Schools, clubs and hobby builders need a small tracked robot base that carries their own controller, battery and experiments. Pupils assemble it from a kit. The school then runs it for years and repairs it on the bench with ordinary hand tools, so spares must be cheap and a worn item must not condemn its neighbours. It is a cheap product, and about 3,000 a year are needed.

The base drives on dry indoor floors, over cables and up short ramps, and turns on the spot. It comes without battery, switch or controller. Owners fix boards and holders of many makes on M3 spacers, in positions we can't foresee, and their wiring must reach the drive without running near the tracks. The owner's driver supplies the motors, and the controller reads how far each track has run. A blocked track must not burn anything out.

| Need | Target or limit |
|---|---|
| Length over all | 250 mm at most |
| Width over all | 260 mm at most |
| Height to the top of the mounting surface and its fasteners | 80 mm at most |
| Own mass | 1 kg at most |
| Payload | 3 kg |
| Clear flat mounting area | 150 x 100 mm at least |
| Clearance between the tracks | 12 mm at least |
| Speed on the level, with payload | 0.3 m/s at least |
| Ramp, with payload | 10 degrees |
| Supply | 9 V DC, 5 A a track at most |
| Travel signal from each track | steps of 2 mm or finer, 5 V logic |
| Taking a track off and refitting it | 10 minutes, hand tools |
| Blocked track | no damage |

The designer's answer:

**What 3 kg on two tracks asks for**

I take 0.82 kg for the base, so the laden weight is 3.82 x 9.81 = 37.5 N. Track drag is taken as 15% of the weight, to be tested.

- Level: 37.5 x 0.15 / 2 = 2.8 N a track.
- 10 degree ramp: (6.5 + 5.5) / 2 = 6.0 N a track.
- Turning on the spot, at a friction of 0.5, with 120 mm of track on the floor and 196 mm between track centres: 0.5 x 37.5 x 120 / (4 x 196) = 2.9 N, plus drag, 5.7 N.
- Knock: the whole weight, rounded to 40 N, on the outer rim of one wheel.

**Choosing the layout**

| Choice | Alternative | Why it loses |
|---|---|---|
| Pinned link track | One-piece rubber belt | It grips better, but a tear scraps the whole loop, and a 488 mm loop needs a large mould |
| Fixed wheel axles | Sprung arms | More pieces and pivots for flat indoor floors |
| Both motors at the rear, tail to tail | One at each end | Each track is raised at its sprocket, so the two would grip at different places along the base |
| Sprocket on the gearbox shaft | Separate axle with bearings | More parts, if the shaft's steel proves strong enough |
| Deck screwed to two side plates | One folded tray | A bent side would scrap the whole frame |

The side plates' outer faces stand 148 mm apart, which leaves about 23 mm between the motors' tail shafts. Each track's outer edge is 43 mm outside its plate. With the pin heads, the width is 234.8 mm.

**Motor and reduction**

Twenty teeth at 8 mm pitch move the track 160 mm a turn, on a pitch radius of 25.6 mm. I choose a bought 25 mm gearmotor at 75:1: 150 rpm free, 0.3 N·m rated and 0.9 N·m stalled.

| Case | Torque needed a side | Available |
|---|---|---|
| Level | 2.8 N x 25.6 mm = 0.07 N·m | 0.3 N·m |
| Ramp | 6.0 N x 25.6 mm = 0.15 N·m | 0.3 N·m |
| Turning on the spot | 5.7 N x 25.6 mm = 0.15 N·m | 0.3 N·m |

Half the reduction would leave about 0.15 N·m and no margin. On the level the motor runs at 150 x (1 - 0.07/0.9) = 138 rpm, or 0.37 m/s.

Stall pull is 0.9 / 0.0256 = 35 N. Shared by both tooth rings, it acts about 26 mm beyond the gearbox boss, so the 4 mm shaft sees 35 x 26 / 6.28 = 145 MPa in bending. With 72 MPa of torsion that makes 191 MPa, and more at the flat. The maker must name the shaft's steel and yield before release, and the gearbox's plain bushes take the side load.

**Keeping the chassis's weight off the gearbox**

The sprocket axis is 1 mm above the road wheels' axes, and the tread below it stands about 2 mm off the floor. The road wheels at 53 and 107 mm carry the base; the idler near 162 mm stands 0.3 mm higher and takes weight only when the base tips forward. The price is a small nod backwards on ramps.

**Guiding and tensioning the track**

Each wheel is a spool. Two horns on every link run in its 17.8 mm groove with 0.3 mm of play a side. With 0.2 mm of wheel float, the track drifts 0.5 mm each way. Both sprocket rings have 1 mm of side room.

Each track has 61 links. The idler's axle moves 5 mm in a slot. Removing one link needs about 4 mm, so a stretched track can be shortened. There is no spring.

At stall the three narrow knuckles, with 0.8 mm walls round the pin, see 35 / (2 x 0.8 x 6.6) = 3.3 MPa.

**Wheels on clamped sleeves**

An M4 screw clamps a 6 x 28 mm steel sleeve to the plate, and the wheel turns on the sleeve. The sleeve's length sets the 0.4 mm end play, however tight the nut is. In the knock case its foot sees 40 x 35 / 15.6 = 90 MPa. Tightening to 1.2 N·m beyond the lock nut's own drag gives about 1.5 kN, which keeps the joint closed and adds 109 MPa. The sum of about 200 MPa is near the yield of soft 304, about 205 MPa, so harder knocks are a weak spot and the sleeve needs a harder steel.

**Frame**

Under 30 N at its middle, the 1.9 mm deck spans 108 mm between the tabs. With 121 mm of metal left on its centreline, stress is (30 x 108 / 4) / 72.8 = 11 MPa, or 33 MPa if only a third of that metal takes the load. Sixty-three free M3 holes, with slots, suit unknown boards.

**Making the pieces at 3,000 a year**

| Piece | Material | Process and what it asks |
|---|---|---|
| Deck, side plates | Aluminium 5052-H32 | Laser cut, powder coated; plates folded from one blank, since this volume doesn't pay for stamping dies |
| Track links | Acetal | Injection moulded; core pins from both sides form the hinge holes |
| Track pins | Stainless 304 | Cold headed from 1.2 mm wire, knurl rolled |
| Wheel discs | Acetal | Injection moulded; split so that the groove needs no side cores |
| Wheel faces, sprocket halves | ABS | Injection moulded; even walls and draft |
| Coupling | Aluminium 6061-T6 | Turned from hexagon bar |
| Encoder board | FR4 | Etched, placed and reflowed; silicone over the socket's soldered ends |
| Encoder cap | PP | Injection moulded; roof windows free the barbs |

Gearmotors, magnets, connectors, leads, sleeves and fasteners are bought.

**Travel signal and leads**

A four-pole magnet gives two pulses a motor turn, or 150 a sprocket turn: 160 / 150 = 1.1 mm a pulse. Each track has two channels, so direction is known.

A six-wire lead plugs into each board. Its contacts take 6.5 A against 4.5 A at stall. A resettable fuse on the board holds 1.5 A. A clip under the deck gathers both leads, and their plugs come up through a 20 x 40 mm window.

A loose screw across a board's supply contacts would short the 9 V feed ahead of the fuse, with a risk of burns or fire, so a cap snaps over each board. Behind the socket the cap is open toward the motor, and the bead of silicone that the soldered ends need there isn't in the model yet. The right lead is tied to its motor 12.5 mm from the can's end, so that it comes down to the can beyond the cap's rim; at 2.5 mm the tie's head alone would overlap the rim by 0.65 mm.

**Assembly and repair**

1. Screw each motor to its plate, then add coupling and sprocket.
2. Press the wheels together and fit two road wheels to each plate.
3. Screw both sides to the deck, then plug in, tie and clip the leads.
4. Fit the idlers loosely, lay the track sections round, pin them together, draw the idler forward and tighten its nut.

To open a track, loosen the idler and punch out one pin at the front, beyond the side plate's edge. A motor change also means removing the sprocket and coupling, because the sprocket hides its screws and the coupling can't pass the plate's hole.

**Check against the brief**

| Target | Verdict |
|---|---|
| Length 250 mm | Met: 223 mm with the idler fully forward |
| Width 260 mm | Met: 234.8 mm |
| Height 80 mm | Met: 71.7 mm over the screw heads |
| Mass 1 kg | Met on the estimate of 0.82 kg; to be weighed |
| Payload 3 kg | Deck met, at 33 MPa or less against a yield of about 190 MPa; gearbox bush wear to be tested |
| Mounting area | Met: 190 x 118 mm between the screw heads |
| Clearance 12 mm | Met: 14.6 mm under the cable tie's head, 12.6 mm when settled back |
| Speed 0.3 m/s | 0.37 m/s calculated; drag to be tested |
| Ramp 10 degrees | Torque met; grip to be tested |
| Over cables | Not shown: any thicker than 2 mm loads the gearbox shafts in passing; that load is to be worked out |
| Years of use | Not shown; track and bush wear to be tested |
| 9 V, 5 A | Met at stall, 4.5 A; missed in a sudden reversal, which can draw nearly twice that, so the driver must ramp it; the buyer has yet to confirm this |
| Signal 2 mm | Met: 1.1 mm; pull-ups for 5 V logic still to be specified |
| Track off and on in 10 minutes | To be tested |
| Blocked track | Fuse planned on each board, not drawn yet; to be tested |
| Cheap product | Not costed; parts and moulds to be priced before release |

**Weak spots still open**

- Hard acetal treads may slip on smooth ramps. Ten degrees needs a friction of 0.18; below that, the links need softer treads.
- With the load centred 30 mm above the deck, the base settles back on its rear tread at about 9 degrees. The shafts then carry a few newtons; a battery ahead of the deck's middle helps. The brief's ramp is steeper, so the bushes must be proved for this.
- The coupling's set screw carries the drive torque on the shaft's flat, and stall is its hardest case: 0.9 N·m / 2 mm = 450 N at the surface. Its hold must be worked out, and a second screw added if it falls short.
- There is no brake beyond gear friction and a shorted winding, and no sealing.

design.py (build123d, millimetres) builds the pieces and their assembly, and ends with product, the parts list, where each made piece names the folder of its shop programs. Its other words: bodies: what moves as one, the first standing still; joins: how the copies of a body hold; joints: a tree, each at 0 in the pose drawn; flexible: thin and springy; loops: pins that close a linkage; couples: gears, screws, belts and cables; rolls: how it runs on the floor; cables: drawn only; order: each copy with the way it comes from, and how far; show: about six seconds of the product at work; along: threaded on before the wire is fixed; in_place: wound, tied or threaded where it sits; carries: the load of its use; yearly: how many are made in a year; spec: the ratings, loads, sizes and flows of such a product; drives: what moves each axis; tools: tool points with their payload; unit: two parts of one bought reducer or screw. Part 1 of 2:

FILE: design.py
"""Tracked chassis: an aluminium deck on two side plates, two gear motors and two link tracks."""
import math

from build123d import *


# ---------------------------------------------------------------- layout
# x runs from the sprockets to the idlers; the right side is -y.
# Wheels, sprockets and motors are built about z, with z = 0 on the side plate's outer face, or for the motors on their own face, and +z outboard.
PLATE_Y = 74  # outer faces of the side plates
TRACK_OUT = 43  # from the plate to the track's outer edge
ROAD_X = (53, 107)  # road wheels, from the sprocket
SPROCKET_RISE = 1  # above the road wheels' axis: its tread stands 2 mm off the floor, which spares the gearbox shaft the chassis's weight
LINKS = 61  # in each track
LANDING = 42  # where the lower run comes down to the floor
SAG = 0.8  # of the upper run, between the wheels that it lies on

# ---------------------------------------------------------------- track link and pin
# x from pin to pin, y from the outer edge inward, +z toward the tread.
PITCH = 8
LINK_W = 38
KNUCKLE_R = 1.5  # also the shoe's thickness
PIN_HOLE, PIN_SEAT, PIN_GRIP = 1.4, 1.3, 1.25  # the pin turns in the first, lies in the second and has its knurl in the third
PIN_MOUTH = 1.8  # lead-in at the outer edge
LINK_BENDS = (-18, 45)  # outward until the treads meet, inward until the horns do
BAR_KNUCKLES = ((0, 8.5), (11.2, 17.3), (20, 24.3), (27, LINK_W))  # these carry the tread bars
KNUCKLE_GAP, KNUCKLE_LEAD = 0.25, 0.3  # to the next link's knuckles, which lie between them, and their lead-in
BAR_H, BAR_TOP = 2.8, 2.2
PAD_H, PAD_TOP = 2, 2.2  # the low pads on the short knuckles
BAR_NOSE, BAR_END = 3.5, 35.5  # the bars round down over this length at the outer edge, and again before the inner tab
SHOE_Y = (3.5, 35.5)
TOOTH_WINDOW = (29, 33)  # for the sprocket's inner teeth: both rings have 1 mm of side room, twice what the wheels let the track drift
TAB_L = 3.4
RIBS = ((4.2, 5), (7.9, 7.2), (11.9, 13.2), (16.6, 15.4), (20.7, 22.6), (28, 26.2), (33.7, 33.7))  # y at the bar and at the free end
RIB_W, RIB_H = 0.9, 1.4
HORN_W, HORN_T, HORN_H, HORN_TAPER = 4, 2, 5, 0.2
HORN_PLAY = 0.3  # from each horn to the rim that guides it
HORN_LEAD, HORN_LEAD_H = 0.8, 3  # bevel that leads the horn's tip in between the rims
PIN_D, PIN_L = 1.2, 37
PIN_HEAD_D, PIN_HEAD_H = 2, 0.4
PIN_POINT_D, PIN_POINT_L = 0.7, 1  # finds the next knuckle's hole
PIN_KNURL = (4, 8)  # from the head: it grips where the shoe backs the knuckle, clear of the stub that the teeth push on
PIN_KNURL_D = 1.27  # rolled up from the wire to 1.35 over its crests, which stretch the knuckle 1.6%; drawn plain at the size that does the same

# ---------------------------------------------------------------- disc wheel
WHEEL_D = 50
WHEEL_OUT, WHEEL_W = 41, 35
WHEEL_WALL = 1.6
RIM_W, INNER_RIM_W, RIM_LEAD = 9.5, 7.7, 0.5  # both rims are chamfered toward the groove
FACE_D, FACE_T, FACE_SUNK, FACE_DISH = 40, 1.3, 0.8, 3.7
FACE_BOSS_D, FACE_BOSS_H, FACE_HOLE = 16.4, 0.6, 9
FACE_BOLTS, FACE_BOLT_CIRCLE, FACE_BOLT_D, FACE_BOLT_H = 6, 13, 1.7, 0.9
FACE_COLLAR_D = 11.8
AXLE_L = 40
SLEEVE_D, SLEEVE_BORE, SLEEVE_L = 6, 4.3, 28  # the axle screw clamps this steel sleeve to the plate, and the wheel turns on it
AXLE_WASHER_D, AXLE_WASHER_T = 12, 1  # ISO 7093 M4, which bridges the idler's slot
AXLE_BORE, BORE_LAND, BORE_RELIEF = 6.15, 5, 0.15  # a straight land at each end of the hub, relieved between them
WAIST_D, WAIST_END, WAIST_GRIP = 9.2, 11, 6  # the stem that carries the inner disc
GATE_ROOM = 0.6  # under the ends of stem and collar
END_PLAY = 0.2  # at each end of the hub, set by the sleeve's length
PRESS = 0.08  # interference of the wheel's fits; on the axle its three mouldings are captive between washer and screw head
FACE_PLAY = 0.2  # round the face's edge
WHEEL_TURNS = (5, 22, 0)

# ---------------------------------------------------------------- sprocket and coupling
TEETH, TIP_D = 20, 54.6
TOOTH_SEAT_R, TOOTH_FLANK, TOOTH_TIP_R = 2.1, 38, 0.6
TOOTH_LEAD, TOOTH_LEAD_H = 0.55, 2.5  # the teeth's sides are bevelled, to draw an entering link into line
ROOT_PLAY = 0.15  # under each knuckle
SPROCKET_OUT, SPROCKET_W, RING_T = 42.5, 31.5, 2
RING_BORE, RING_STEP_D, RING_STEP, RING_DEPTH = 35, 39.4, 0.4, 4.5
RING_BOLT_CIRCLE, RING_BOLT_D, RING_BOLT_H = 43, 1.3, 0.6
SPOKES, SPOKE_W, SPOKE_R, SPOKE_TURN = 10, 1.8, 1, -9
HUB_D, HUB_SUNK, HUB_DEPTH, HUB_HOLE = 21.5, 3, 8, 11
HUB_RING_D, HUB_RING_H = 17, 0.3
SPROCKET_WALL = 1.7
SPROCKET_JOINT = 25  # where the halves meet
DISH_D, DISH_FLOOR_D = 34.6, 25
KEYS, KEY_T, KEY_H, KEY_PLAY = 4, 1.2, 5, 0.1  # the outer half stands in a collar of the inner one, its ribs in slots: the teeth are in step in all four ways
SPIGOT_D, SPIGOT_HOLE, SPIGOT_NIP = 6, 6.3, 0.04  # the screw's washer stops on the coupling's spigot, and only nips the plastic
SPROCKET_WASHER_D = 9  # ISO 7093 M3
HEX_AF, HEX_SOCKET = 11.11, 7  # 7/16 inch bar
COUPLING_START = 1.2  # with the shaft's end on the floor of its bore
COUPLING_NOSE_D, COUPLING_NOSE_L = 9, 2  # turned down to clear the motor's screws
COUPLING_CHAMFER = 1.1  # on the hexagon's corners
COUPLING_BORE = 4.02  # for the 4 mm motor shaft
COUPLING_THREAD_L, COUPLING_DRILL_L = 8.5, 11
SET_SCREW_Z = 6  # on the shaft's flat; a key reaches it through the notches in the track's inner edge
SPROCKET_TURN = -2

# ---------------------------------------------------------------- frame
SHEET, BEND_R = 1.9, 1.9  # the stock sheet nearest to 2 mm
DECK_L, DECK_W, DECK_R, DECK_TOP, DECK_X = 190, 142, 10, 70, 69
DECK_SCREWS_X, DECK_SCREW_Y, CLIP_X = (-60, -30, 30, 60), 62, 10
M3_HOLE, AXLE_HOLE = 3.4, 4.5  # ISO 273 medium, which leaves room for the coat
WASHER_T = 0.8  # ISO 7093 M3 and DIN 127 M3
END_SLOT_X, END_SLOT_L, END_SLOT_W = 86, 80, 4
CORNER_SLOT, CORNER_SLOT_L = (79, 54), 19
SHORT_SLOTS, SHORT_SLOT_L = ((0, 53.5), (-32, 30.5)), 20
CROSS_SLOT_X, CROSS_SLOT_L = 44.5, 30
CABLE_HOLES, CABLE_HOLE_D = ((-72, 0), (0, 40), (0, -40)), 12
WINDOW_X, WINDOW, WINDOW_NOTCH_D = -8, (20, 40), 4  # the leads' plugs come up through it
SMALL_WINDOW_X, SMALL_WINDOW, SMALL_WINDOW_HOLES, SMALL_WINDOW_HOLE_D = 71.5, (12, 23), 29, 2.4
POST_HOLES, POST_HOLE_D = ((44.5, 33.5), (68, 28.5)), 5
OVER_TAB_HOLES, TAB_HOLE_D = ((37.5, 59), (53, 59)), 3.8  # the tabs are pierced under these, a little wider
CORNER_HOLES = ((30.5, 41), (60, 41), (37.5, 46), (53, 46), *OVER_TAB_HOLES, (86, 62))  # in all four quarters
PAIRED_HOLES = ((15, 37.5), (15, 21), (21, 19), (29, 22), (55, 23), (61, 21), (75, 37), (48.5, 18),
                (-34, 17), (-34, 10), (-34, 3.5), (-41, 10), (-26, 9), (-54, 7))  # left and right
MIDDLE_HOLES = (-59, -49, -41, -26)
PLATE_X, PLATE_BOTTOM = (-22, 165), 17
PLATE_TOP_R, PLATE_BOTTOM_R = 5, 15
NOSE_END, NOSE_TOP, NOSE_R = 176, 42, 10  # the plate runs on round the idler's slot
IDLER_SLOT_X, IDLER_TRAVEL = 162, 5  # a little more than one link's worth
TAB_X, TAB_W, TAB_END_Y, TAB_R = 46, 46, 54, 3
BOSS_HOLE = 7.5

# ---------------------------------------------------------------- gear motor (25GA-370; z = 0 on its face)
GEARBOX_D, GEARBOX_L, GEARBOX_PLATE = 25, 21, 2.2
CAN_D, CAN_L, BRUSH_CAP_L = 24.4, 30.8, 1
MOTOR_HOLES, MOTOR_THREAD_L = 17, 4  # 25GA face: two M3
BOSS_D, BOSS_H = 7, 2.5
SHAFT_D, SHAFT_L, FLAT_L, FLAT_AF = 4, 12.5, 8, 3.5
ROTOR_SHAFT_D, TAIL_L, TAIL_BOSS_D, TAIL_BOSS_H = 2, 8.6, 6.4, 2
TERMINALS, TERMINAL_W, TERMINAL_T, TERMINAL_L = 18.3, 2, 0.5, 5
RATIO = 75

# ---------------------------------------------------------------- encoder (z = 0 on the board's underside, +z away from the motor)
BOARD_D, BOARD_T, BOARD_HOLE = 25, 1.6, 3.2
LOBE_W, LOBE_END, LOBE_R = 18, 22.4, 1  # carries the socket
TERMINAL_SLOT = (2.4, 0.9)
SOCKET_X, SOCKET_WAYS, SOCKET_PITCH, SOCKET_DRILL = 12, 6, 2.5, 1.2  # Molex Nano-Fit
SOCKET_W, SOCKET_H, SOCKET_BACK, SOCKET_FRONT = 15.94, 4.4, 1.92, 10.38  # back and mouth from its pins
SOCKET_PEG, SOCKET_PEG_DRILL = 7.18, 1.7
PLUG_W, PLUG_H, PLUG_IN, PLUG_OUT = 14.6, 2.8, 6.5, 7
LATCH_W, LATCH_L, LATCH_T = 4, 3.5, 0.9
MAGNET_D, MAGNET_T, MAGNET_GAP = 14, 2.8, 2
CAP_WALL, CAP_MOUTH, CAP_ROOM, CAP_PLAY = 1.2, -2.8, 7.2, 0.1
CAP_END = 18  # short of the plug's latch
CAP_LEDGE, CAP_BARB, CAP_BARBS = 0.6, 0.45, (70, 180, 290)  # three barbs, at these angles from the socket
CAP_FLOAT = 0.3  # from the barbs to the board
CAP_WINDOW = (1.2, 4)  # over each barb, for the steel that forms its back
CAP_TONGUE_W, CAP_SLIT_W = 4.5, 1.2
WIRE_D, WIRE_PITCH = 1.5, 1.55  # AWG 22
WIRE_COLOURS = ("black", "red", "white", "yellow", "orange", "green")  # motor, motor, sensor supply, ground, channel A, channel B
TIE_W, TIE_T, TIE_FROM_END, TIE_TAIL, TIE_TURN = 2.5, 1, 12.5, 20, -3  # far enough along the can for the lead to clear the cap's rim
BUNDLE_D, BUNDLE_ANGLE = 5.2, 50  # the lead under the tie
LEAD_TURNS = ((134, -33, 60), (148, -26, 53))  # the spare length lies in a bend under the deck
LEAD_ENDS = ((88, -14, 60), (88, 5, 53))  # the plugs for the owner's driver wait beside the window
CLIP_D, CLIP_W, CLIP_T, CLIP_REACH, CLIP_END = 6, 8, 1.2, 10, 14  # it grips the twelve wires

DRAFT, SHUT_OFF = math.tan(math.radians(1)), math.tan(math.radians(3))

# ---------------------------------------------------------------- worked out
WHEEL_Z = BAR_H + KNUCKLE_R + WHEEL_D / 2
SPROCKET_Z = WHEEL_Z + SPROCKET_RISE
PITCH_R = PITCH / 2 / math.sin(math.pi / TEETH)
WRAP_R = math.hypot(WHEEL_D / 2 + KNUCKLE_R, PITCH / 2)  # the pins' circle round the idler
IDLER_Z = BAR_H + WRAP_R
TAB_TOP = DECK_TOP - SHEET
PLATE_TOP = TAB_TOP - SHEET - BEND_R
COUPLING_FLOOR = SHAFT_L - SHEET
COUPLING_END = SPROCKET_JOINT - SPROCKET_WALL
SPIGOT_END = SPROCKET_JOINT + SPROCKET_WALL - SPIGOT_NIP
HUB_END, AXLE_SEAT = AXLE_WASHER_T + END_PLAY, AXLE_WASHER_T + SLEEVE_L - END_PLAY
GROOVE = (WHEEL_OUT - WHEEL_W + INNER_RIM_W, WHEEL_OUT - RIM_W)  # between a wheel's rims
HORNS = ((TRACK_OUT - GROOVE[1] + HORN_PLAY, 1), (TRACK_OUT - GROOVE[0] - HORN_PLAY, -1))  # y of the guiding face, and the way to its back
CAN_END = -GEARBOX_L - CAN_L
CAP_TOP = CAP_ROOM + CAP_WALL
PIN_SHIFT = (PIN_HOLE - PIN_D) / 2  # the free holes lie this much inside the pins, so that a pulled track has the sprocket's pitch
SHOE_X = (KNUCKLE_R + KNUCKLE_GAP, PITCH - KNUCKLE_R - KNUCKLE_GAP)
PAD_KNUCKLES = [(a[1] + KNUCKLE_GAP, b[0] - KNUCKLE_GAP) for a, b in zip(BAR_KNUCKLES, BAR_KNUCKLES[1:])]
OUTER_BORE = [(PIN_MOUTH, 0), (PIN_HOLE, 0.4), (PIN_HOLE, SHOE_Y[0]), (PIN_GRIP, PIN_KNURL[0]), (PIN_GRIP, BAR_KNUCKLES[1][1] + KNUCKLE_GAP)]  # diameter at y
INNER_BORE = [(PIN_SEAT, BAR_KNUCKLES[2][0] - KNUCKLE_GAP), (PIN_SEAT, LINK_W)]
SOCKET_PINS = [(SOCKET_X, (k - (SOCKET_WAYS - 1) / 2) * SOCKET_PITCH) for k in range(SOCKET_WAYS)]
SOCKET_PEGS = [(SOCKET_X + SOCKET_PEG, y) for _, y in (SOCKET_PINS[0], SOCKET_PINS[-1])]
TAB_HOLES = [(DECK_X + s * x, y) for x, y in OVER_TAB_HOLES for s in (-1, 1)]
UP = (Align.CENTER, Align.CENTER, Align.MIN)
DOWN = (Align.CENTER, Align.CENTER, Align.MAX)


def polar(r, degrees):
    return r * math.cos(math.radians(degrees)), r * math.sin(math.radians(degrees))


def section(points):
    """A half section in the XZ plane, from corners (r, z) or (r, z, radius)."""
    with BuildSketch() as sketch:
        Polygon(*[p[:2] for p in points], align=None)
        for p in points:
            if len(p) == 3:
                fillet(sketch.vertices().sort_by_distance((p[0], p[1], 0))[0], p[2])
    return Plane.XZ * sketch.face()


def level(z):
    return Plane.XY.offset(z)


def across(y):
    """Sketch x and z at that y; extrusions run toward -y."""
    return Plane.XZ.offset(-y)


# ================================================================ frame
def deck_outline():
    with BuildSketch() as outline:
        RectangleRounded(DECK_L, DECK_W, DECK_R)
        with Locations([(x, s * DECK_SCREW_Y) for x in (*DECK_SCREWS_X, -CLIP_X, CLIP_X) for s in (-1, 1)]):
            Circle(M3_HOLE / 2, mode=Mode.SUBTRACT)
        with Locations((-END_SLOT_X, 0), (END_SLOT_X, 0)):
            SlotOverall(END_SLOT_L, END_SLOT_W, rotation=90, mode=Mode.SUBTRACT)
        for sx in (-1, 1):
            for sy in (-1, 1):
                with Locations((sx * CORNER_SLOT[0], sy * CORNER_SLOT[1])):
                    SlotOverall(CORNER_SLOT_L, M3_HOLE, rotation=-45 * sx * sy, mode=Mode.SUBTRACT)
        with Locations([(x, s * y) for x, y in SHORT_SLOTS for s in (-1, 1)]):
            SlotOverall(SHORT_SLOT_L, M3_HOLE, mode=Mode.SUBTRACT)
        with Locations((CROSS_SLOT_X, 0)):
            SlotOverall(CROSS_SLOT_L, M3_HOLE, rotation=90, mode=Mode.SUBTRACT)
        with Locations(*CABLE_HOLES):
            Circle(CABLE_HOLE_D / 2, mode=Mode.SUBTRACT)
        with Locations((WINDOW_X, 0)):
            RectangleRounded(*WINDOW, 1, mode=Mode.SUBTRACT)
            with GridLocations(0, WINDOW[1], 1, 2):
                Circle(WINDOW_NOTCH_D / 2, mode=Mode.SUBTRACT)
        with Locations((SMALL_WINDOW_X, 0)):
            RectangleRounded(*SMALL_WINDOW, 1, mode=Mode.SUBTRACT)
            with GridLocations(0, SMALL_WINDOW_HOLES, 1, 2):
                Circle(SMALL_WINDOW_HOLE_D / 2, mode=Mode.SUBTRACT)
        with Locations([(x, s * y) for x, y in POST_HOLES for s in (-1, 1)]):
            Circle(POST_HOLE_D / 2, mode=Mode.SUBTRACT)
        with Locations([(sx * x, sy * y) for x, y in CORNER_HOLES for sx in (-1, 1) for sy in (-1, 1)]
                       + [(x, s * y) for x, y in PAIRED_HOLES for s in (-1, 1)] + [(x, 0) for x in MIDDLE_HOLES]):
            Circle(M3_HOLE / 2, mode=Mode.SUBTRACT)
    return outline.sketch


def make_deck():
    with BuildPart() as deck:
        extrude(deck_outline(), amount=SHEET)
    return deck.part


def plate_outline():
    """The upright part of a side plate, in the chassis's x and z."""
    rear, front = PLATE_X
    corners = [(rear, PLATE_BOTTOM, PLATE_BOTTOM_R), (NOSE_END, PLATE_BOTTOM, NOSE_R), (NOSE_END, NOSE_TOP, NOSE_R / 2),
               (front, NOSE_TOP, NOSE_R / 2), (front, PLATE_TOP, PLATE_TOP_R), (rear, PLATE_TOP, PLATE_TOP_R)]
    with BuildSketch() as outline:
        Polygon(*[c[:2] for c in corners], align=None)
        for x, z, radius in corners:
            fillet(outline.vertices().sort_by_distance((x, z, 0))[0], radius)
        with Locations((0, SPROCKET_Z)):
            Circle(BOSS_HOLE / 2, mode=Mode.SUBTRACT)
            with GridLocations(0, MOTOR_HOLES, 1, 2):
                Circle(M3_HOLE / 2, mode=Mode.SUBTRACT)
        with Locations([(x, WHEEL_Z) for x in ROAD_X]):
            Circle(AXLE_HOLE / 2, mode=Mode.SUBTRACT)
        with Locations((IDLER_SLOT_X, IDLER_Z)):
            SlotCenterToCenter(IDLER_TRAVEL, AXLE_HOLE, mode=Mode.SUBTRACT)
    return outline.sketch


def make_right_side_plate():
    """Outer face on y = 0, tabs toward +y."""
    reach = PLATE_Y - TAB_END_Y
    with BuildPart() as plate:
        extrude(Plane.XZ * plate_outline(), amount=-SHEET)
        for x in (DECK_X - TAB_X, DECK_X + TAB_X):
            with BuildSketch(Plane.YZ.offset(x)):
                with Locations((SHEET + BEND_R, PLATE_TOP)):
                    Circle(SHEET + BEND_R)
                    Circle(BEND_R, mode=Mode.SUBTRACT)
                    Rectangle(SHEET + BEND_R, SHEET + BEND_R, align=(Align.MAX, Align.MIN), mode=Mode.INTERSECT)
                with Locations((SHEET + BEND_R, TAB_TOP)):
                    Rectangle(reach - SHEET - BEND_R, SHEET, align=(Align.MIN, Align.MAX))
            extrude(amount=TAB_W / 2, both=True)
        fillet(plate.edges().filter_by(Axis.Z).group_by(Axis.Y)[-1], TAB_R)
        with Locations([(DECK_X + x, PLATE_Y - DECK_SCREW_Y, TAB_TOP) for x in DECK_SCREWS_X]):
            Hole(M3_HOLE / 2, SHEET)
        with Locations([(x, PLATE_Y - y, TAB_TOP) for x, y in TAB_HOLES]):
            Hole(TAB_HOLE_D / 2, SHEET)
    return plate.part


def make_left_side_plate():
    with BuildPart() as plate:
        add(make_right_side_plate())
        mirror(about=Plane.XZ, mode=Mode.REPLACE)
    return plate.part


# ================================================================ track
def knuckle(x, height, top, shoe_to):
    """A hinge barrel at x with its tread, joined to the shoe."""
    with BuildSketch() as profile:
        with Locations((x, 0)):
            Circle(KNUCKLE_R)
        Polygon((x - KNUCKLE_R, 0), (x + KNUCKLE_R, 0), (x + top / 2, height), (x - top / 2, height), align=None)
        if shoe_to is not None:
            with Locations(((x + shoe_to) / 2, 0)):
                Rectangle(abs(shoe_to - x), KNUCKLE_R, align=(Align.CENTER, Align.MAX))
    return profile.sketch


def pin_bore(x, steps):
    """A stepped hole along y at x, from its diameters at each y."""
    with BuildPart() as bore:
        with BuildSketch():
            Polygon((x, steps[0][1]), *[(x + diameter / 2, y) for diameter, y in steps], (x, steps[-1][1]), align=None)
        revolve(axis=Axis((x, 0, 0), (0, 1, 0)))
    return bore.part


def make_track_link():
    bar, pad = knuckle(0, BAR_H, BAR_TOP, None), knuckle(PITCH, PAD_H, PAD_TOP, SHOE_X[1])
    with BuildPart() as link:
        # the shoe, with the window for the inner teeth and the tab at the inner edge
        with BuildSketch():
            with Locations((SHOE_X[0], SHOE_Y[0])):
                Rectangle(SHOE_X[1] - SHOE_X[0], SHOE_Y[1] - SHOE_Y[0], align=Align.MIN)
            for y0, y1 in BAR_KNUCKLES:
                with Locations((0, max(y0, SHOE_Y[0]))):
                    Rectangle(TAB_L, y1 - max(y0, SHOE_Y[0]), align=Align.MIN)
            with Locations((0, TOOTH_WINDOW[0])):
                Rectangle(PITCH, TOOTH_WINDOW[1] - TOOTH_WINDOW[0], align=Align.MIN, mode=Mode.SUBTRACT)
        extrude(amount=-KNUCKLE_R)
        # knuckles
        for profile, spans in ((bar, BAR_KNUCKLES), (pad, PAD_KNUCKLES)):
            for y0, y1 in spans:
                extrude(across(y0) * profile, amount=y1 - y0, dir=(0, 1, 0))
        with BuildSketch(Plane.YZ):
            with BuildLine():
                Polyline((0, KNUCKLE_R), (0, BAR_H), (BAR_NOSE, BAR_H))
                TangentArc((BAR_NOSE, BAR_H), (0, KNUCKLE_R), tangent=(-1, 0))
            make_face()
            with BuildLine():
                Polyline((BAR_END, KNUCKLE_R), (LINK_W, KNUCKLE_R), (LINK_W, BAR_H), (BAR_END - BAR_NOSE, BAR_H))
                TangentArc((BAR_END - BAR_NOSE, BAR_H), (BAR_END, KNUCKLE_R), tangent=(1, 0))
            make_face()
        extrude(amount=KNUCKLE_R, both=True, mode=Mode.SUBTRACT)
        # lead-ins on the short knuckles
        with BuildSketch():
            for y0, y1 in PAD_KNUCKLES:
                for y, way in ((y0, 1), (y1, -1)):
                    Polygon((PITCH + KNUCKLE_R / 2, y), (PITCH + KNUCKLE_R, y + way * KNUCKLE_LEAD), (PITCH + KNUCKLE_R, y), align=None)
        extrude(amount=PAD_H, both=True, mode=Mode.SUBTRACT)
        # slanted ribs
        with BuildSketch():
            for y0, y1 in RIBS:
                Polygon((1, y0 - RIB_W / 2), (SHOE_X[1], y1 - RIB_W / 2), (SHOE_X[1], y1 + RIB_W / 2), (1, y0 + RIB_W / 2), align=None)
        extrude(amount=RIB_H)
        # guide horns, which run in the wheels' groove
        tip = HORN_W / 2 - HORN_TAPER
        root, end = -KNUCKLE_R, -KNUCKLE_R - HORN_H
        for y, way in HORNS:
            with BuildPart():
                with BuildSketch(across(y)):
                    with BuildLine():
                        neck = end + tip
                        Polyline((PITCH / 2 - tip, neck), ((PITCH - HORN_W) / 2, root), ((PITCH + HORN_W) / 2, root), (PITCH / 2 + tip, neck))
                        ThreePointArc((PITCH / 2 - tip, neck), (PITCH / 2, end), (PITCH / 2 + tip, neck))
                    make_face()
                extrude(amount=HORN_T, dir=(0, way, 0))
                with BuildSketch(Plane.YZ):
                    Polygon((y, root), (y + way * DRAFT * (HORN_H - HORN_LEAD_H), end + HORN_LEAD_H), (y + way * HORN_LEAD, end),
                            (y + way * (HORN_T - HORN_TAPER), end), (y + way * HORN_T, root), align=None)
                extrude(amount=PITCH, both=True, mode=Mode.INTERSECT)
        # pin holes
        for x, steps in ((0, OUTER_BORE), (0, INNER_BORE), (PITCH - PIN_SHIFT, [(PIN_HOLE, 0), (PIN_HOLE, LINK_W)])):
            add(pin_bore(x, steps), mode=Mode.SUBTRACT)
    return link.part


PIN_PROFILE = [(0, PIN_HEAD_H), (PIN_HEAD_D / 2 - 0.15, PIN_HEAD_H), (PIN_HEAD_D / 2, PIN_HEAD_H - 0.15), (PIN_HEAD_D / 2, 0),
               (PIN_D / 2, 0), (PIN_D / 2, -PIN_L + PIN_POINT_L), (PIN_POINT_D / 2, -PIN_L), (0, -PIN_L)]


def make_track_pin():
    """It slides in freely until its knurl meets the outer knuckle; the next link turns on its shank."""
    with BuildPart() as pin:
        revolve(section(PIN_PROFILE), Axis.Z)
        with Locations((0, 0, -PIN_KNURL[0])):
            Cylinder(PIN_KNURL_D / 2, PIN_KNURL[1] - PIN_KNURL[0], align=DOWN)
    return pin.part


def wrap(x, z, centre, radius, sag=0):
    """The heading of a link that runs from this pin toward a wheel, sagging on the way, or on round it."""
    dx, dz = centre[0] - x, centre[1] - z
    reach = dx ** 2 + dz ** 2 - radius ** 2
    along = math.sqrt(reach) if reach > PITCH ** 2 else (reach + PITCH ** 2) / (2 * PITCH)
    return math.atan2(dz, dx) - math.acos(along / math.hypot(dx, dz)) + 4 * sag * max(along - PITCH, 0) / ROAD_X[0] ** 2


def lay_track(idler_x, sag, turned=0):
    """Link by link from a seat low on the sprocket, along the floor, round the idler and back over the wheels: the pins, the headings and the slack."""
    seat = math.radians(SPROCKET_TURN + 270 - 180 / TEETH - turned)
    x, z = PITCH_R * math.cos(seat), SPROCKET_Z + PITCH_R * math.sin(seat)
    pins, headings = [], [seat + math.pi / 2 - math.pi / TEETH]
    for _ in range(LINKS):
        pins.append((x, z))
        ways = [wrap(x, z, (0, SPROCKET_Z), PITCH_R, sag), wrap(x, z, (idler_x, IDLER_Z), WRAP_R)]
        if z > SPROCKET_Z:
            ways += [wrap(x, z, (road, WHEEL_Z), WRAP_R, sag) for road in ROAD_X if x > road]
        elif x < LANDING:
            ways.append(max(math.atan2(BAR_H - z, LANDING - x), -math.asin(min((z - BAR_H) / PITCH, 1))))
        headings.append(headings[-1] + min((way - headings[-1] + 0.2) % math.tau - 0.2 for way in ways))  # the chain takes the outermost way
        x, z = x + PITCH * math.cos(headings[-1]), z + PITCH * math.sin(headings[-1])
    return pins, [math.degrees(h) for h in headings[1:]], (z - pins[0][1]) * math.cos(seat) - (x - pins[0][0]) * math.sin(seat)


def take_up(slack, near, far):
    """The setting between near and far that leaves no slack."""
    for _ in range(40):
        middle = (near + far) / 2
        near, far = (middle, far) if slack(middle) > 0 else (near, middle)
    return near


def bends(turned):
    """At each pin, when the sprocket has turned so far forward; the first is against the sprocket."""
    headings = lay_track(IDLER_X, take_up(lambda sag: lay_track(IDLER_X, sag, turned)[2], 0, 3 * SAG), turned)[1]
    return [b - a for a, b in zip([SPROCKET_TURN - turned + 360, *headings], headings)]


# The idler is drawn along its slot until only the sag is left.
IDLER_X = take_up(lambda x: lay_track(x, SAG)[2], IDLER_SLOT_X - IDLER_TRAVEL / 2, IDLER_SLOT_X + IDLER_TRAVEL / 2)
PINS = lay_track(IDLER_X, SAG)[0]
WHEEL_AXES = [*[(x, WHEEL_Z) for x in ROAD_X], (IDLER_X, IDLER_Z)]


def link_planes(side):
    """Both tracks have their pins' heads outboard, so the left one runs the other way round."""
    planes = []
    for a, b in zip(PINS, PINS[1:] + PINS[:1]):
        outward = (b[1] - a[1], 0, a[0] - b[0])
        start, end = (b, a) if side < 0 else (a, b)
        planes.append(Plane((start[0], side * (PLATE_Y + TRACK_OUT), start[1]), (end[0] - start[0], 0, end[1] - start[1]), outward))
    return planes


# ================================================================ disc wheel
RIM_R = WHEEL_D / 2
FACE_EDGE = WHEEL_OUT - FACE_SUNK
FACE_FOOT = FACE_EDGE - FACE_DISH
FACE_SEAT = FACE_FOOT - FACE_T
FACE_COLLAR_END = AXLE_SEAT - FACE_T
SOCKET_FLOOR = FACE_COLLAR_END - GATE_ROOM
WAIST_SEAT = WAIST_END + WAIST_GRIP
STEM_END = WAIST_END + GATE_ROOM
GUIDE_R = RIM_R - HORN_H - 0.5


def make_wheel_face():
    """The grey dish with its boss, pressed into the outer disc by its collar; the axle screw's head stands over the collar's floor."""
    edge, boss, hole, collar = FACE_D / 2 - FACE_PLAY, FACE_BOSS_D / 2, FACE_HOLE / 2, (FACE_COLLAR_D + PRESS) / 2
    top, bore = FACE_FOOT + FACE_BOSS_H, AXLE_BORE / 2 + BORE_RELIEF
    with BuildPart() as face:
        revolve(section([(hole, top, 0.3), (boss - 0.1, top), (boss, FACE_FOOT), (edge, FACE_EDGE), (edge, FACE_EDGE - FACE_T),
                         (boss, FACE_SEAT), (collar, FACE_SEAT), (collar, FACE_SEAT - 3), (collar - 0.3, FACE_COLLAR_END, 0.6),
                         (bore, FACE_COLLAR_END), (bore, AXLE_SEAT), (hole - 0.2, AXLE_SEAT, 0.3)]), Axis.Z)
        with Locations((0, 0, top)):
            with PolarLocations(FACE_BOLT_CIRCLE / 2, FACE_BOLTS):
                Cone(FACE_BOLT_D / 2, FACE_BOLT_D / 2 - 0.2, FACE_BOLT_H, align=UP)
    return face.part


def make_outer_disc():
    """A cup that is open toward the groove, with the stem whose outer end turns on the sleeve."""
    wall, back, socket, stem = WHEEL_WALL, GROOVE[1], FACE_COLLAR_D / 2, (WAIST_D + PRESS) / 2
    edge, boss, bore = FACE_D / 2, FACE_BOSS_D / 2, AXLE_BORE / 2
    web, land = FACE_EDGE - FACE_T - 0.1, SOCKET_FLOOR - BORE_LAND
    with BuildPart() as disc:
        revolve(section([
            (bore, SOCKET_FLOOR), (socket - 0.1, SOCKET_FLOOR, 0.4), (socket, FACE_SEAT - 3), (socket, FACE_SEAT - 0.3), (socket + 0.3, FACE_SEAT),
            (boss - 0.3, FACE_SEAT), (boss, FACE_SEAT - 0.1), (edge, web), (edge + 0.1, WHEEL_OUT - 0.4),
            (edge + 2, WHEEL_OUT - 0.4), (edge + 2.4, WHEEL_OUT), (RIM_R - 0.1, WHEEL_OUT, 1.2), (RIM_R, back + RIM_LEAD), (RIM_R - RIM_LEAD, back),
            (RIM_R - wall, back), (RIM_R - wall - 0.15, WHEEL_OUT - wall - 0.4, 0.5), (edge + wall, WHEEL_OUT - wall - 0.4),
            (edge + wall - 0.6, web - wall + 0.2), (socket + wall + 0.1, FACE_SEAT - wall - 0.1, 0.6), (socket + wall - 0.1, SOCKET_FLOOR - wall, 1),
            (stem + 0.75, SOCKET_FLOOR - wall, 0.8), (stem + 0.65, WAIST_SEAT), (stem, WAIST_SEAT), (stem, WAIST_SEAT - 3), (stem - 0.25, STEM_END),
            (bore + BORE_RELIEF + 0.1, STEM_END), (bore + BORE_RELIEF, land - 0.5), (bore, land)]), Axis.Z)
    return disc.part


def make_inner_disc():
    """A dish that is hollow toward the side plate; its socket is pressed on the outer disc's stem, and its flat face guides the inner horns."""
    wall, socket, bore = WHEEL_WALL, WAIST_D / 2, AXLE_BORE / 2
    start, end, mouth, land = WHEEL_OUT - WHEEL_W, GROOVE[0], WAIST_SEAT, HUB_END + BORE_LAND
    with BuildPart() as disc:
        revolve(section([
            (bore + BORE_RELIEF + 0.05, WAIST_END), (socket - 0.1, WAIST_END, 0.3), (socket, mouth - 3), (socket, mouth - 0.3), (socket + 0.3, mouth),
            (socket + 3, mouth), (GUIDE_R, end), (RIM_R - 0.1 - RIM_LEAD, end), (RIM_R - 0.1, end - RIM_LEAD), (RIM_R, start), (RIM_R - wall, start),
            (RIM_R - wall - 0.15, end - wall, 0.5), (GUIDE_R - 0.2, end - wall), (socket + wall + 0.1, mouth - wall, 0.6),
            (socket + wall, WAIST_END - wall, 0.8), (bore + wall + 0.15, WAIST_END - wall, 0.3), (bore + wall, HUB_END),
            (bore + 0.3, HUB_END), (bore, HUB_END + 0.3), (bore, land), (bore + BORE_RELIEF, land + 0.5)]), Axis.Z)
    return disc.part


# ================================================================ sprocket
RING_IN = SPROCKET_OUT - SPROCKET_W
HUB_TOP = SPROCKET_OUT - HUB_SUNK
HUB_BACK = HUB_TOP - HUB_DEPTH
RING_BACK = SPROCKET_OUT - RING_DEPTH
WEB_BACK = [(HUB_D / 2 + 0.8, HUB_BACK), (RING_BORE / 2 - 0.8, RING_BACK)]
TUBE_R = HUB_HOLE / 2 + SPROCKET_WALL - 0.3  # the outer half's foot
COLLAR_TOP = SPROCKET_JOINT + KEY_H


def tooth_ring(bore):
    """Twenty teeth, the first on +x; each gap seats one knuckle."""
    seat = PITCH_R + TOOTH_SEAT_R - KNUCKLE_R - ROOT_PLAY
    along, half = polar(TOOTH_SEAT_R, 90 + TOOTH_FLANK)
    out, spread = polar(4, TOOTH_FLANK)
    with BuildSketch() as gap:
        with BuildLine():
            ThreePointArc((seat + along, half), (seat - TOOTH_SEAT_R, 0), (seat + along, -half))
            Polyline((seat + along, half), (seat + along + out, half + spread), (seat + along + out, -half - spread), (seat + along, -half))
        make_face()
    with BuildSketch() as ring:
        with Locations(Rot(0, 0, 180 / TEETH)):
            Circle(TIP_D / 2)
        with PolarLocations(0, TEETH, 180 / TEETH):
            add(gap.sketch, mode=Mode.SUBTRACT)
        fillet([v for v in ring.vertices() if math.hypot(v.X, v.Y) > TIP_D / 2 - 0.01], TOOTH_TIP_R)
        Circle(bore / 2, mode=Mode.SUBTRACT)
    return ring.sketch


def tooth_bevel(z, way):
    """What comes off the teeth's side at z; way points into the ring."""
    tip = TIP_D / 2
    return section([(tip - TOOTH_LEAD_H, z), (tip + TOOTH_LEAD_H, z), (tip + TOOTH_LEAD_H, z + 2 * way * TOOTH_LEAD)])


def key_section(play, top):
    """Across a rib or its slot, with its draft."""
    half, grow = (KEY_T + play) / 2, DRAFT / 2 * (top - SPROCKET_JOINT)
    with BuildSketch(Plane.YZ) as key:
        Polygon((-half, SPROCKET_JOINT), (half, SPROCKET_JOINT), (half + grow, top), (-half - grow, top), align=None)
    return key.sketch


def spoke_window(inset):
    """The opening between two spokes, about +x."""
    with BuildSketch() as window:
        Circle(RING_BORE / 2 - 0.2 - inset)
        Circle(HUB_D / 2 + 0.2 + inset, mode=Mode.SUBTRACT)
        apex = (SPOKE_W / 2 + inset) / math.sin(math.pi / SPOKES)
        x, y = polar(RING_BORE, 180 / SPOKES)
        Polygon((apex, 0), (apex + x, -y), (apex + x, y), align=None, mode=Mode.INTERSECT)
        fillet([v for v in window.vertices() if abs(v.Y) > 0.1], SPOKE_R - inset)
    return window.sketch


def make_outer_sprocket():
    wall, hub, hole, bore, step = SPROCKET_WALL, HUB_D / 2, HUB_HOLE / 2, RING_BORE / 2, RING_STEP_D / 2
    floor, ledge = SPROCKET_JOINT + wall, SPROCKET_OUT - RING_STEP
    with BuildPart() as sprocket:
        # hub, dished web and rim in one section
        revolve(section([
            (SPIGOT_HOLE / 2, SPROCKET_JOINT), (TUBE_R, SPROCKET_JOINT, 0.5), (TUBE_R + 0.2, HUB_TOP - wall, 0.5),
            (hub - wall + 0.2, HUB_TOP - wall, 0.5), (hub - wall + 0.35, HUB_BACK), *WEB_BACK, (bore + wall, RING_BACK),
            (step + 0.2, SPROCKET_OUT - RING_T), (step + 0.2, ledge), (bore + 0.05, ledge), (bore, ledge - 0.3), ((hub + bore) / 2 + 0.5, HUB_TOP + 0.1, 6),
            (hub + 0.05, HUB_TOP - 1.1), (hub, HUB_TOP - HUB_RING_H, 0.4), (HUB_RING_D / 2 + 0.1, HUB_TOP - HUB_RING_H), (HUB_RING_D / 2, HUB_TOP),
            (hole, HUB_TOP), (hole - 0.2, floor, 0.5), (SPIGOT_HOLE / 2, floor)]), Axis.Z)
        window = loft([level(SPROCKET_OUT) * spoke_window(0), level(HUB_BACK - 0.5) * spoke_window(DRAFT * (SPROCKET_OUT - HUB_BACK))], mode=Mode.PRIVATE)
        with PolarLocations(0, SPOKES, SPOKE_TURN + 180 / SPOKES):
            add(window, mode=Mode.SUBTRACT)
        extrude(level(SPROCKET_OUT) * tooth_ring(RING_STEP_D), amount=-RING_T)
        revolve(tooth_bevel(SPROCKET_OUT - RING_T, 1), Axis.Z, mode=Mode.SUBTRACT)
        # ribs, which stiffen the foot and take its torque
        with BuildPart(mode=Mode.PRIVATE) as rib:
            foot, head, skirt = SPROCKET_JOINT + 0.6, HUB_TOP - wall / 2, hub - wall / 2
            extrude(section([(TUBE_R - 0.5, foot), (TUBE_R + wall, foot), (skirt, HUB_BACK), (skirt, head), (TUBE_R - 0.5, head)]), amount=KEY_T, both=True)
            extrude(key_section(0, HUB_TOP), amount=hub, mode=Mode.INTERSECT)
        with PolarLocations(0, KEYS):
            add(rib.part)
        with Locations((0, 0, SPROCKET_OUT)):
            with PolarLocations(RING_BOLT_CIRCLE / 2, TEETH):
                Cone(RING_BOLT_D / 2, RING_BOLT_D / 2 - 0.2, RING_BOLT_H, align=UP)
    return sprocket.part


def make_inner_sprocket():
    wall, rim, floor, hole = SPROCKET_WALL, DISH_D / 2, DISH_FLOOR_D / 2, SPIGOT_HOLE / 2
    boss, mouth, collar = HEX_AF / math.sqrt(3) + 1.5, COUPLING_END - HEX_SOCKET, TUBE_R + KEY_PLAY / 2
    with BuildPart() as sprocket:
        extrude(level(RING_IN) * tooth_ring(DISH_D + 4), amount=RING_T)
        for z, way in ((RING_IN, 1), (RING_IN + RING_T, -1)):
            revolve(tooth_bevel(z, way), Axis.Z, mode=Mode.SUBTRACT)
        # dish, boss and collar in one section
        revolve(section([
            (hole, SPROCKET_JOINT), (collar, SPROCKET_JOINT), (collar + 0.08, COLLAR_TOP - 0.3), (collar + 0.38, COLLAR_TOP),
            (collar + wall, COLLAR_TOP), (collar + wall + 0.1, SPROCKET_JOINT),
            (floor, SPROCKET_JOINT, 2), (rim, RING_IN + RING_T, 0.8), (rim + 2.5, RING_IN + RING_T), (rim + 2.5, RING_IN),
            (rim - 1.1, RING_IN, 2), (floor - 1.2, COUPLING_END, 0.8), (boss + 0.15, COUPLING_END, 0.5), (boss, mouth), (hole, mouth)]), Axis.Z)
        with BuildSketch(level(COUPLING_END)):
            RegularPolygon((HEX_AF + 0.1) / 2, 6, major_radius=False)
        with BuildSketch(level(mouth)):
            RegularPolygon((HEX_AF + 0.25) / 2, 6, major_radius=False)
        loft(mode=Mode.SUBTRACT)
        # slots for the outer half's ribs, with their lead-in
        with BuildPart(mode=Mode.PRIVATE) as slot:
            extrude(key_section(KEY_PLAY, COLLAR_TOP), amount=floor - 2)
            with BuildSketch(Plane.YZ):
                Polygon((0, COLLAR_TOP - KEY_T), (KEY_T, COLLAR_TOP), (-KEY_T, COLLAR_TOP), align=None)
            extrude(amount=floor - 2)
        with PolarLocations(0, KEYS):
            add(slot.part, mode=Mode.SUBTRACT)
    return sprocket.part


def make_coupling():
    """It is pushed on until the shaft meets the floor of its bore. The set screw comes from +y onto the flat; the sprocket's screw goes into the spigot."""
    corner, bore, nose, spigot, cut = HEX_AF / math.sqrt(3), COUPLING_BORE / 2, COUPLING_NOSE_D / 2, SPIGOT_D / 2, COUPLING_CHAMFER
    start, thread, drilled = COUPLING_START + COUPLING_NOSE_L, SPIGOT_END - COUPLING_THREAD_L, SPIGOT_END - COUPLING_DRILL_L
    with BuildPart() as coupling:
        revolve(section([
            (bore + 0.3, COUPLING_START), (nose - 0.3, COUPLING_START), (nose, COUPLING_START + 0.3), (nose, start, 0.2), (corner - cut, start),
            (corner + 0.1, start + cut + 0.1), (corner + 0.1, COUPLING_END - cut - 0.1), (corner - cut, COUPLING_END), (spigot, COUPLING_END, 0.2),
            (spigot, SPIGOT_END - 0.3), (spigot - 0.3, SPIGOT_END), (1.5, SPIGOT_END), (1.5, thread), (1.25, thread), (1.25, drilled), (0, drilled - 0.45),
            (0, COUPLING_FLOOR), (bore, COUPLING_FLOOR, 0.1), (bore, COUPLING_START + 0.3)]), Axis.Z)
        with BuildSketch():
            RegularPolygon(HEX_AF / 2, 6, major_radius=False)
        extrude(amount=SPIGOT_END, mode=Mode.INTERSECT)
        with BuildSketch(Plane.XZ):
            with Locations((0, SET_SCREW_Z)):
                Circle(1.5)
        extrude(amount=-HEX_AF, mode=Mode.SUBTRACT)
    return coupling.part


# ================================================================ gear motor, bought
def seam(r, z):
    """A joint line on a round case, from the front backward."""
    return [(r, z + 0.15), (r - 0.15, z), (r, z - 0.15)]


def make_gearbox():
    """Spur gearbox: two plates with plain bushes in a sleeve; its gear train is not drawn."""
    r = GEARBOX_D / 2
    with BuildPart() as box:
        revolve(section([(SHAFT_D / 2 + 0.02, BOSS_H), (BOSS_D / 2 - 0.3, BOSS_H), (BOSS_D / 2, BOSS_H - 0.3), (BOSS_D / 2, 0), (r, 0, 0.3),
                         *seam(r, -GEARBOX_PLATE), *seam(r, GEARBOX_PLATE - GEARBOX_L), (r, -GEARBOX_L, 0.6), (3.2, -GEARBOX_L),
                         (3.2, -GEARBOX_L + GEARBOX_PLATE), (r - 0.6, -GEARBOX_L + GEARBOX_PLATE), (r - 0.6, -MOTOR_THREAD_L),
                         (SHAFT_D / 2 + 0.02, -MOTOR_THREAD_L)]), Axis.Z)
        with GridLocations(0, MOTOR_HOLES, 1, 2):
            Hole(1.5, MOTOR_THREAD_L)
    return box.part


def make_output_shaft():
    with BuildPart() as shaft:
        revolve(section([(0, SHAFT_L), (SHAFT_D / 2 - 0.3, SHAFT_L), (SHAFT_D / 2, SHAFT_L - 0.3), (SHAFT_D / 2, -MOTOR_THREAD_L - 0.1),
                         (6, -MOTOR_THREAD_L - 0.1), (6, -MOTOR_THREAD_L - 3), (SHAFT_D / 2, -MOTOR_THREAD_L - 3),
                         (SHAFT_D / 2, -GEARBOX_L + 7.5), (0, -GEARBOX_L + 7.5)]), Axis.Z)
        with Locations((0, FLAT_AF - SHAFT_D / 2, SHAFT_L)):
            Box(SHAFT_D, SHAFT_D, FLAT_L, align=(Align.CENTER, Align.MIN, Align.MAX), mode=Mode.SUBTRACT)
    return shaft.part


def make_motor_can():
    """Size 370 can with its magnets, bushes, brush cap and terminals."""
    r, bush, front = CAN_D / 2, ROTOR_SHAFT_D / 2 + 0.02, -GEARBOX_L
    with BuildPart() as can:
        revolve(section([(bush, front + 2), (3.2, front + 2), (3.2, front), (r, front, 1), *seam(r, CAN_END + BRUSH_CAP_L), (r, CAN_END, 0.3),
                         (TAIL_BOSS_D / 2, CAN_END), (TAIL_BOSS_D / 2, CAN_END - TAIL_BOSS_H), (bush, CAN_END - TAIL_BOSS_H), (bush, CAN_END + 1.5), (r - 0.8, CAN_END + 1.5),
                         (r - 0.8, CAN_END + 8), (8.3, CAN_END + 8), (8.3, front - 3), (r - 0.8, front - 3), (r - 0.8, front - 1), (bush, front - 1)]), Axis.Z)
        with Locations((0, 0, CAN_END)):
            with GridLocations(0, TERMINALS, 1, 2):
                Box(TERMINAL_T, TERMINAL_W, TERMINAL_L, align=DOWN)
    return can.part

def make_motor_rotor():
    """Pinion, armature, commutator and the tail that carries the magnet."""
    r, front = ROTOR_SHAFT_D / 2, -GEARBOX_L
    with BuildPart() as rotor:
        revolve(section([(0, front + 7), (2.4, front + 7), (2.4, front + 2.1), (r, front + 2.1), (r, front - 1.1), (3, front - 1.1), (3, front - 2),
                         (6.5, front - 2), (6.5, front - 4.5), (8, front - 4.5), (8, CAN_END + 9.5), (6.5, CAN_END + 9.5), (6.5, CAN_END + 7),
                         (2.5, CAN_END + 7), (2.5, CAN_END + 1.6), (r, CAN_END + 1.6), (r, CAN_END - TAIL_L + 0.3), (r - 0.3, CAN_END - TAIL_L),
                         (0, CAN_END - TAIL_L)]), Axis.Z)
    return rotor.part


# ================================================================ encoder
def keyhole(grow, end=LOBE_END):
    """The board's outline, grown by that much."""
    with BuildSketch() as outline:
        Circle(BOARD_D / 2 + grow)
        Rectangle(end, LOBE_W + 2 * grow, align=(Align.MIN, Align.CENTER))
    return outline.sketch


def board_outline():
    with BuildSketch() as outline:
        add(keyhole(0))
        fillet([v for v in outline.vertices() if v.X > 0 and abs(v.Y) > 1], LOBE_R)
        Circle(BOARD_HOLE / 2, mode=Mode.SUBTRACT)
    return outline.sketch


def make_encoder_board():
    with BuildPart() as board:
        with BuildSketch():
            add(board_outline())
            with GridLocations(0, TERMINALS, 1, 2):
                SlotOverall(*TERMINAL_SLOT, rotation=90, mode=Mode.SUBTRACT)
            with Locations(SOCKET_PINS):
                Circle(SOCKET_DRILL / 2, mode=Mode.SUBTRACT)
            with Locations(SOCKET_PEGS):
                Circle(SOCKET_PEG_DRILL / 2, mode=Mode.SUBTRACT)
        extrude(amount=BOARD_T)
    return board.part


def make_encoder_magnet():
    with BuildPart() as magnet:
        Cylinder(MAGNET_D / 2, MAGNET_T, align=UP)
        Hole(ROTOR_SHAFT_D / 2 - 0.015)
        chamfer(magnet.edges().filter_by(GeomType.CIRCLE), 0.3)
    return magnet.part


def make_encoder_socket():
    """Molex Nano-Fit 105313, six ways; its mouth looks along +x."""
    mouth, middle = SOCKET_X + SOCKET_FRONT, BOARD_T + SOCKET_H / 2
    with BuildPart() as socket:
        with Locations((mouth, 0, middle)):
            Box(SOCKET_FRONT - SOCKET_BACK, SOCKET_W, SOCKET_H, align=(Align.MAX, Align.CENTER, Align.CENTER))
            Box(PLUG_IN, PLUG_W - 0.04, PLUG_H - 0.04, align=(Align.MAX, Align.CENTER, Align.CENTER), mode=Mode.SUBTRACT)
            Box(PLUG_IN, LATCH_W + 0.1, SOCKET_H / 2 - 0.35, align=(Align.MAX, Align.CENTER, Align.MIN), mode=Mode.SUBTRACT)  # keyway
        with Locations([(x, y, middle) for x, y in SOCKET_PINS]):
            Cylinder(0.4, middle + 1.5, align=DOWN)
        with Locations([(x - 0.45, y, middle) for x, y in SOCKET_PINS]):
            Box(SOCKET_BACK + 0.45, 0.9, 0.8, align=(Align.MIN, Align.CENTER, Align.CENTER))
        with Locations([(x, y, BOARD_T) for x, y in SOCKET_PEGS]):
            Cylinder(SOCKET_PEG_DRILL / 2 - 0.1, BOARD_T + 0.8, align=DOWN)
    return socket.part


def make_lead_plug():
    """Molex Nano-Fit 105307, six ways; z = 0 on its middle, x = 0 at the socket's mouth."""
    with BuildPart() as plug:
        Box(PLUG_IN, PLUG_W, PLUG_H, align=(Align.MAX, Align.CENTER, Align.CENTER))
        Box(PLUG_IN, LATCH_W, SOCKET_H / 2 - 0.45, align=(Align.MAX, Align.CENTER, Align.MIN))  # key
        Box(PLUG_OUT, SOCKET_W, SOCKET_H - 0.3, align=(Align.MIN, Align.CENTER, Align.CENTER))
        with Locations((1, 0, 0)):
            Box(LATCH_T, LATCH_W, SOCKET_H / 2 + 0.5, align=UP)
        with Locations((1, 0, SOCKET_H / 2 + 0.5)):
            Box(2 * (LATCH_L + 1), LATCH_W, LATCH_T, align=UP)  # latch; its hook is left off
    return plug.part


def cap_outside():
    with BuildPart() as form:
        extrude(level(CAP_MOUTH) * keyhole(CAP_PLAY + CAP_WALL + 0.15, CAP_END + 1), amount=CAP_TOP - CAP_MOUTH, taper=1)
        fillet([e for e in form.edges().group_by(Axis.Z)[-1] if e.center().X < CAP_END - 1], 0.7)
        split(bisect_by=Plane((CAP_END, 0, CAP_MOUTH), z_dir=(1, 0, SHUT_OFF)), keep=Keep.BOTTOM)
    return form.part


def cap_windows():
    """One over each barb, from its back up through the roof."""
    (deep, wide), wall = CAP_WINDOW, BOARD_D / 2 + CAP_PLAY + 0.05
    with BuildPart() as windows:
        for angle in CAP_BARBS:
            for z in (-CAP_FLOAT, CAP_TOP):
                with BuildSketch(level(z)):
                    with Locations(polar(wall + DRAFT * z, angle)):
                        Rectangle(deep + (DRAFT + SHUT_OFF) * z, wide + 2 * SHUT_OFF * z, rotation=angle, align=(Align.MAX, Align.CENTER))
            loft()
    return windows.part


def make_encoder_cap():
    """The board lies on a ledge, and three barbs snap behind it; the lobe is open for the plug."""
    bore, reach, tip = BOARD_D / 2 + CAP_PLAY, CAP_END + 5, BOARD_D / 2 - CAP_BARB
    barb = section([(bore + 0.3, -CAP_FLOAT - 2.1), (tip, -CAP_FLOAT - 0.4), (tip, -CAP_FLOAT), (bore + 0.3, -CAP_FLOAT)])
    with BuildPart() as cap:
        add(cap_outside())
        extrude(level(CAP_MOUTH) * keyhole(CAP_PLAY + 0.05, reach), amount=BOARD_T - CAP_MOUTH, taper=0.6, mode=Mode.SUBTRACT)
        extrude(level(BOARD_T) * keyhole(CAP_PLAY - CAP_LEDGE, reach), amount=CAP_ROOM - BOARD_T, taper=1, mode=Mode.SUBTRACT)
        for angle in CAP_BARBS:
            extrude(barb.rotate(Axis.Z, angle), amount=CAP_WINDOW[1] / 2, both=True)
        add(cap_windows(), mode=Mode.SUBTRACT)
        with Locations((-bore, 0, CAP_MOUTH)):
            with GridLocations(0, CAP_TONGUE_W + CAP_SLIT_W, 1, 2):
                Box(4 * CAP_WALL, CAP_SLIT_W, 2.4, align=UP, mode=Mode.SUBTRACT)
    return cap.part


def make_cable_tie():
    """Round the right motor and its lead, x forward and y up; its tail is cut back to a stub."""
    can, bundle = CAN_D / 2, polar((CAN_D + BUNDLE_D) / 2, BUNDLE_ANGLE)
    lean = math.degrees(math.acos((CAN_D - BUNDLE_D) / (CAN_D + BUNDLE_D)))
    with BuildPart() as tie:
        with BuildSketch():
            for grow, mode in ((TIE_T, Mode.ADD), (0, Mode.SUBTRACT)):
                with BuildLine():
                    big = CenterArc((0, 0), can + grow, BUNDLE_ANGLE + lean, 360 - 2 * lean)
                    small = CenterArc(bundle, BUNDLE_D / 2 + grow, BUNDLE_ANGLE - lean, 2 * lean)
                    Line(big @ 1, small @ 0)
                    Line(small @ 1, big @ 0)
                make_face(mode=mode)
        extrude(amount=TIE_W / 2, both=True)
        with Locations(Rot(0, 0, TIE_TURN) * Pos(0, -can, 0)):
            Box(3.6, 3.4, 4.7, align=(Align.CENTER, Align.MAX, Align.CENTER))  # head
            with Locations((0, -0.6, 0)):
                Box(TIE_TAIL, TIE_T, TIE_W, align=(Align.MAX, Align.MAX, Align.CENTER))
    return tie.part


def make_cable_clip():
    """Nylon P-clip: its flat leg on z = 0, the screw at the origin, the leads along y."""
    loop = CLIP_D / 2 + CLIP_T
    with BuildPart() as clip:
        with BuildSketch(Plane.XZ):
            with Locations((CLIP_REACH, loop)):
                Circle(loop)
            with Locations((CLIP_REACH, 0)):
                Rectangle(CLIP_END, 2 * CLIP_T, align=(Align.MAX, Align.MIN))
            with Locations((CLIP_REACH, loop)):
                Circle(CLIP_D / 2, mode=Mode.SUBTRACT)
        extrude(amount=CLIP_W / 2, both=True)
        Hole(M3_HOLE / 2)
    return clip.part


# ================================================================ standard parts
def shank(d, length):
    return [(d / 2, 0), (d / 2, -length + 0.12 * d), (0.38 * d, -length), (0, -length)]


def make_cap_screw(d, length, head, key):
    with BuildPart() as screw:
        revolve(section([(0, d), (head / 2 - 0.1 * d, d), (head / 2, 0.9 * d), (head / 2, 0), *shank(d, length)]), Axis.Z)
        with BuildSketch(level(d)):
            RegularPolygon(key / 2, 6, major_radius=False)
        extrude(amount=-0.55 * d, mode=Mode.SUBTRACT)
    return screw.part


def make_button_screw(d, length, key):
    """ISO 7380."""
    rim, top = (0.95 * d, 0.08 * d), (0.4 * d, 0.55 * d)
    with BuildPart() as screw:
        with BuildSketch(Plane.XZ):
            with BuildLine():
                Polyline(rim, (rim[0], 0), *shank(d, length), (0, top[1]), top)
                RadiusArc(top, rim, 1.07 * d)
            make_face()
        revolve(axis=Axis.Z)
        with BuildSketch(level(top[1])):
            RegularPolygon(key / 2, 6, major_radius=False)
        extrude(amount=-0.35 * d, mode=Mode.SUBTRACT)
    return screw.part


def make_set_screw():
    """ISO 4026 M3x4."""
    with BuildPart() as screw:
        revolve(section([(0, 0), *shank(3, 4)]), Axis.Z)
        with BuildSketch():
            RegularPolygon(0.75, 6, major_radius=False)
        extrude(amount=-1.5, mode=Mode.SUBTRACT)
    return screw.part


def make_nut(d, flats, height, crown=0):
    corner, bevel = flats / math.sqrt(3) + 0.02, 0.1 * d
    top = [(flats / 2 - 0.2, height), (flats / 2 - 0.2, crown, 0.6), (d / 2, crown)] if crown else [(d / 2, height)]
    with BuildPart() as nut:
        revolve(section([(d / 2, 0), (flats / 2 - 0.05, 0), (corner, bevel), (corner, height - bevel), (flats / 2 - 0.05, height), *top]), Axis.Z)
        with BuildSketch():
            RegularPolygon(flats / 2, 6, major_radius=False)
        extrude(amount=max(height, crown), mode=Mode.INTERSECT)
    return nut.part


def make_washer(outside, bore, thickness=WASHER_T):
    with BuildPart() as washer:
        Cylinder(outside / 2, thickness, align=UP)
        Hole(bore / 2)
    return washer.part


def make_axle_sleeve():
    with BuildPart() as sleeve:
        Cylinder(SLEEVE_D / 2, SLEEVE_L, align=UP)
        chamfer(sleeve.edges().filter_by(GeomType.CIRCLE), 0.1)
        Hole(SLEEVE_BORE / 2)
    return sleeve.part


# ================================================================ places
SIDES = (-1, 1)  # right, left


def axle(side, x, z, turn=0):
    """On the side plate's outer face, +z outboard, x turned up by that angle."""
    forward, up = polar(1, turn)
    return Plane((x, side * PLATE_Y, z), (forward, 0, up), (0, side, 0)).location


FLIP = Rot(180, 0, 0)
SPROCKETS = [axle(s, 0, SPROCKET_Z, SPROCKET_TURN) for s in SIDES]
MOTORS = [axle(s, 0, SPROCKET_Z) * Pos(0, 0, -SHEET) for s in SIDES]
ENCODERS = [m * Pos(0, 0, CAN_END - TAIL_BOSS_H) * FLIP for m in MOTORS]
AXLES = [axle(s, *at) for s in SIDES for at in WHEEL_AXES]
WHEELS = [axle(s, *at, turn) for s in SIDES for at, turn in zip(WHEEL_AXES, WHEEL_TURNS)]
LINK_PLANES = [p for s in SIDES for p in link_planes(s)]
DECK_SCREWS = [(DECK_X + x, s * DECK_SCREW_Y) for s in SIDES for x in DECK_SCREWS_X]
CLIP_SCREW = (DECK_X + CLIP_X, -DECK_SCREW_Y)
PLUG_SEAT = Pos(SOCKET_X + SOCKET_FRONT, 0, BOARD_T + SOCKET_H / 2)

if __name__ == "__main__":
    link, pin = make_track_link(), make_track_pin()
    face, outer_disc, inner_disc = make_wheel_face(), make_outer_disc(), make_inner_disc()
    outer_sprocket, inner_sprocket, coupling = make_outer_sprocket(), make_inner_sprocket(), make_coupling()
    gearbox, output_shaft, can, rotor = make_gearbox(), make_output_shaft(), make_motor_can(), make_motor_rotor()
    board, magnet, socket, plug, cap = make_encoder_board(), make_encoder_magnet(), make_encoder_socket(), make_lead_plug(), make_encoder_cap()
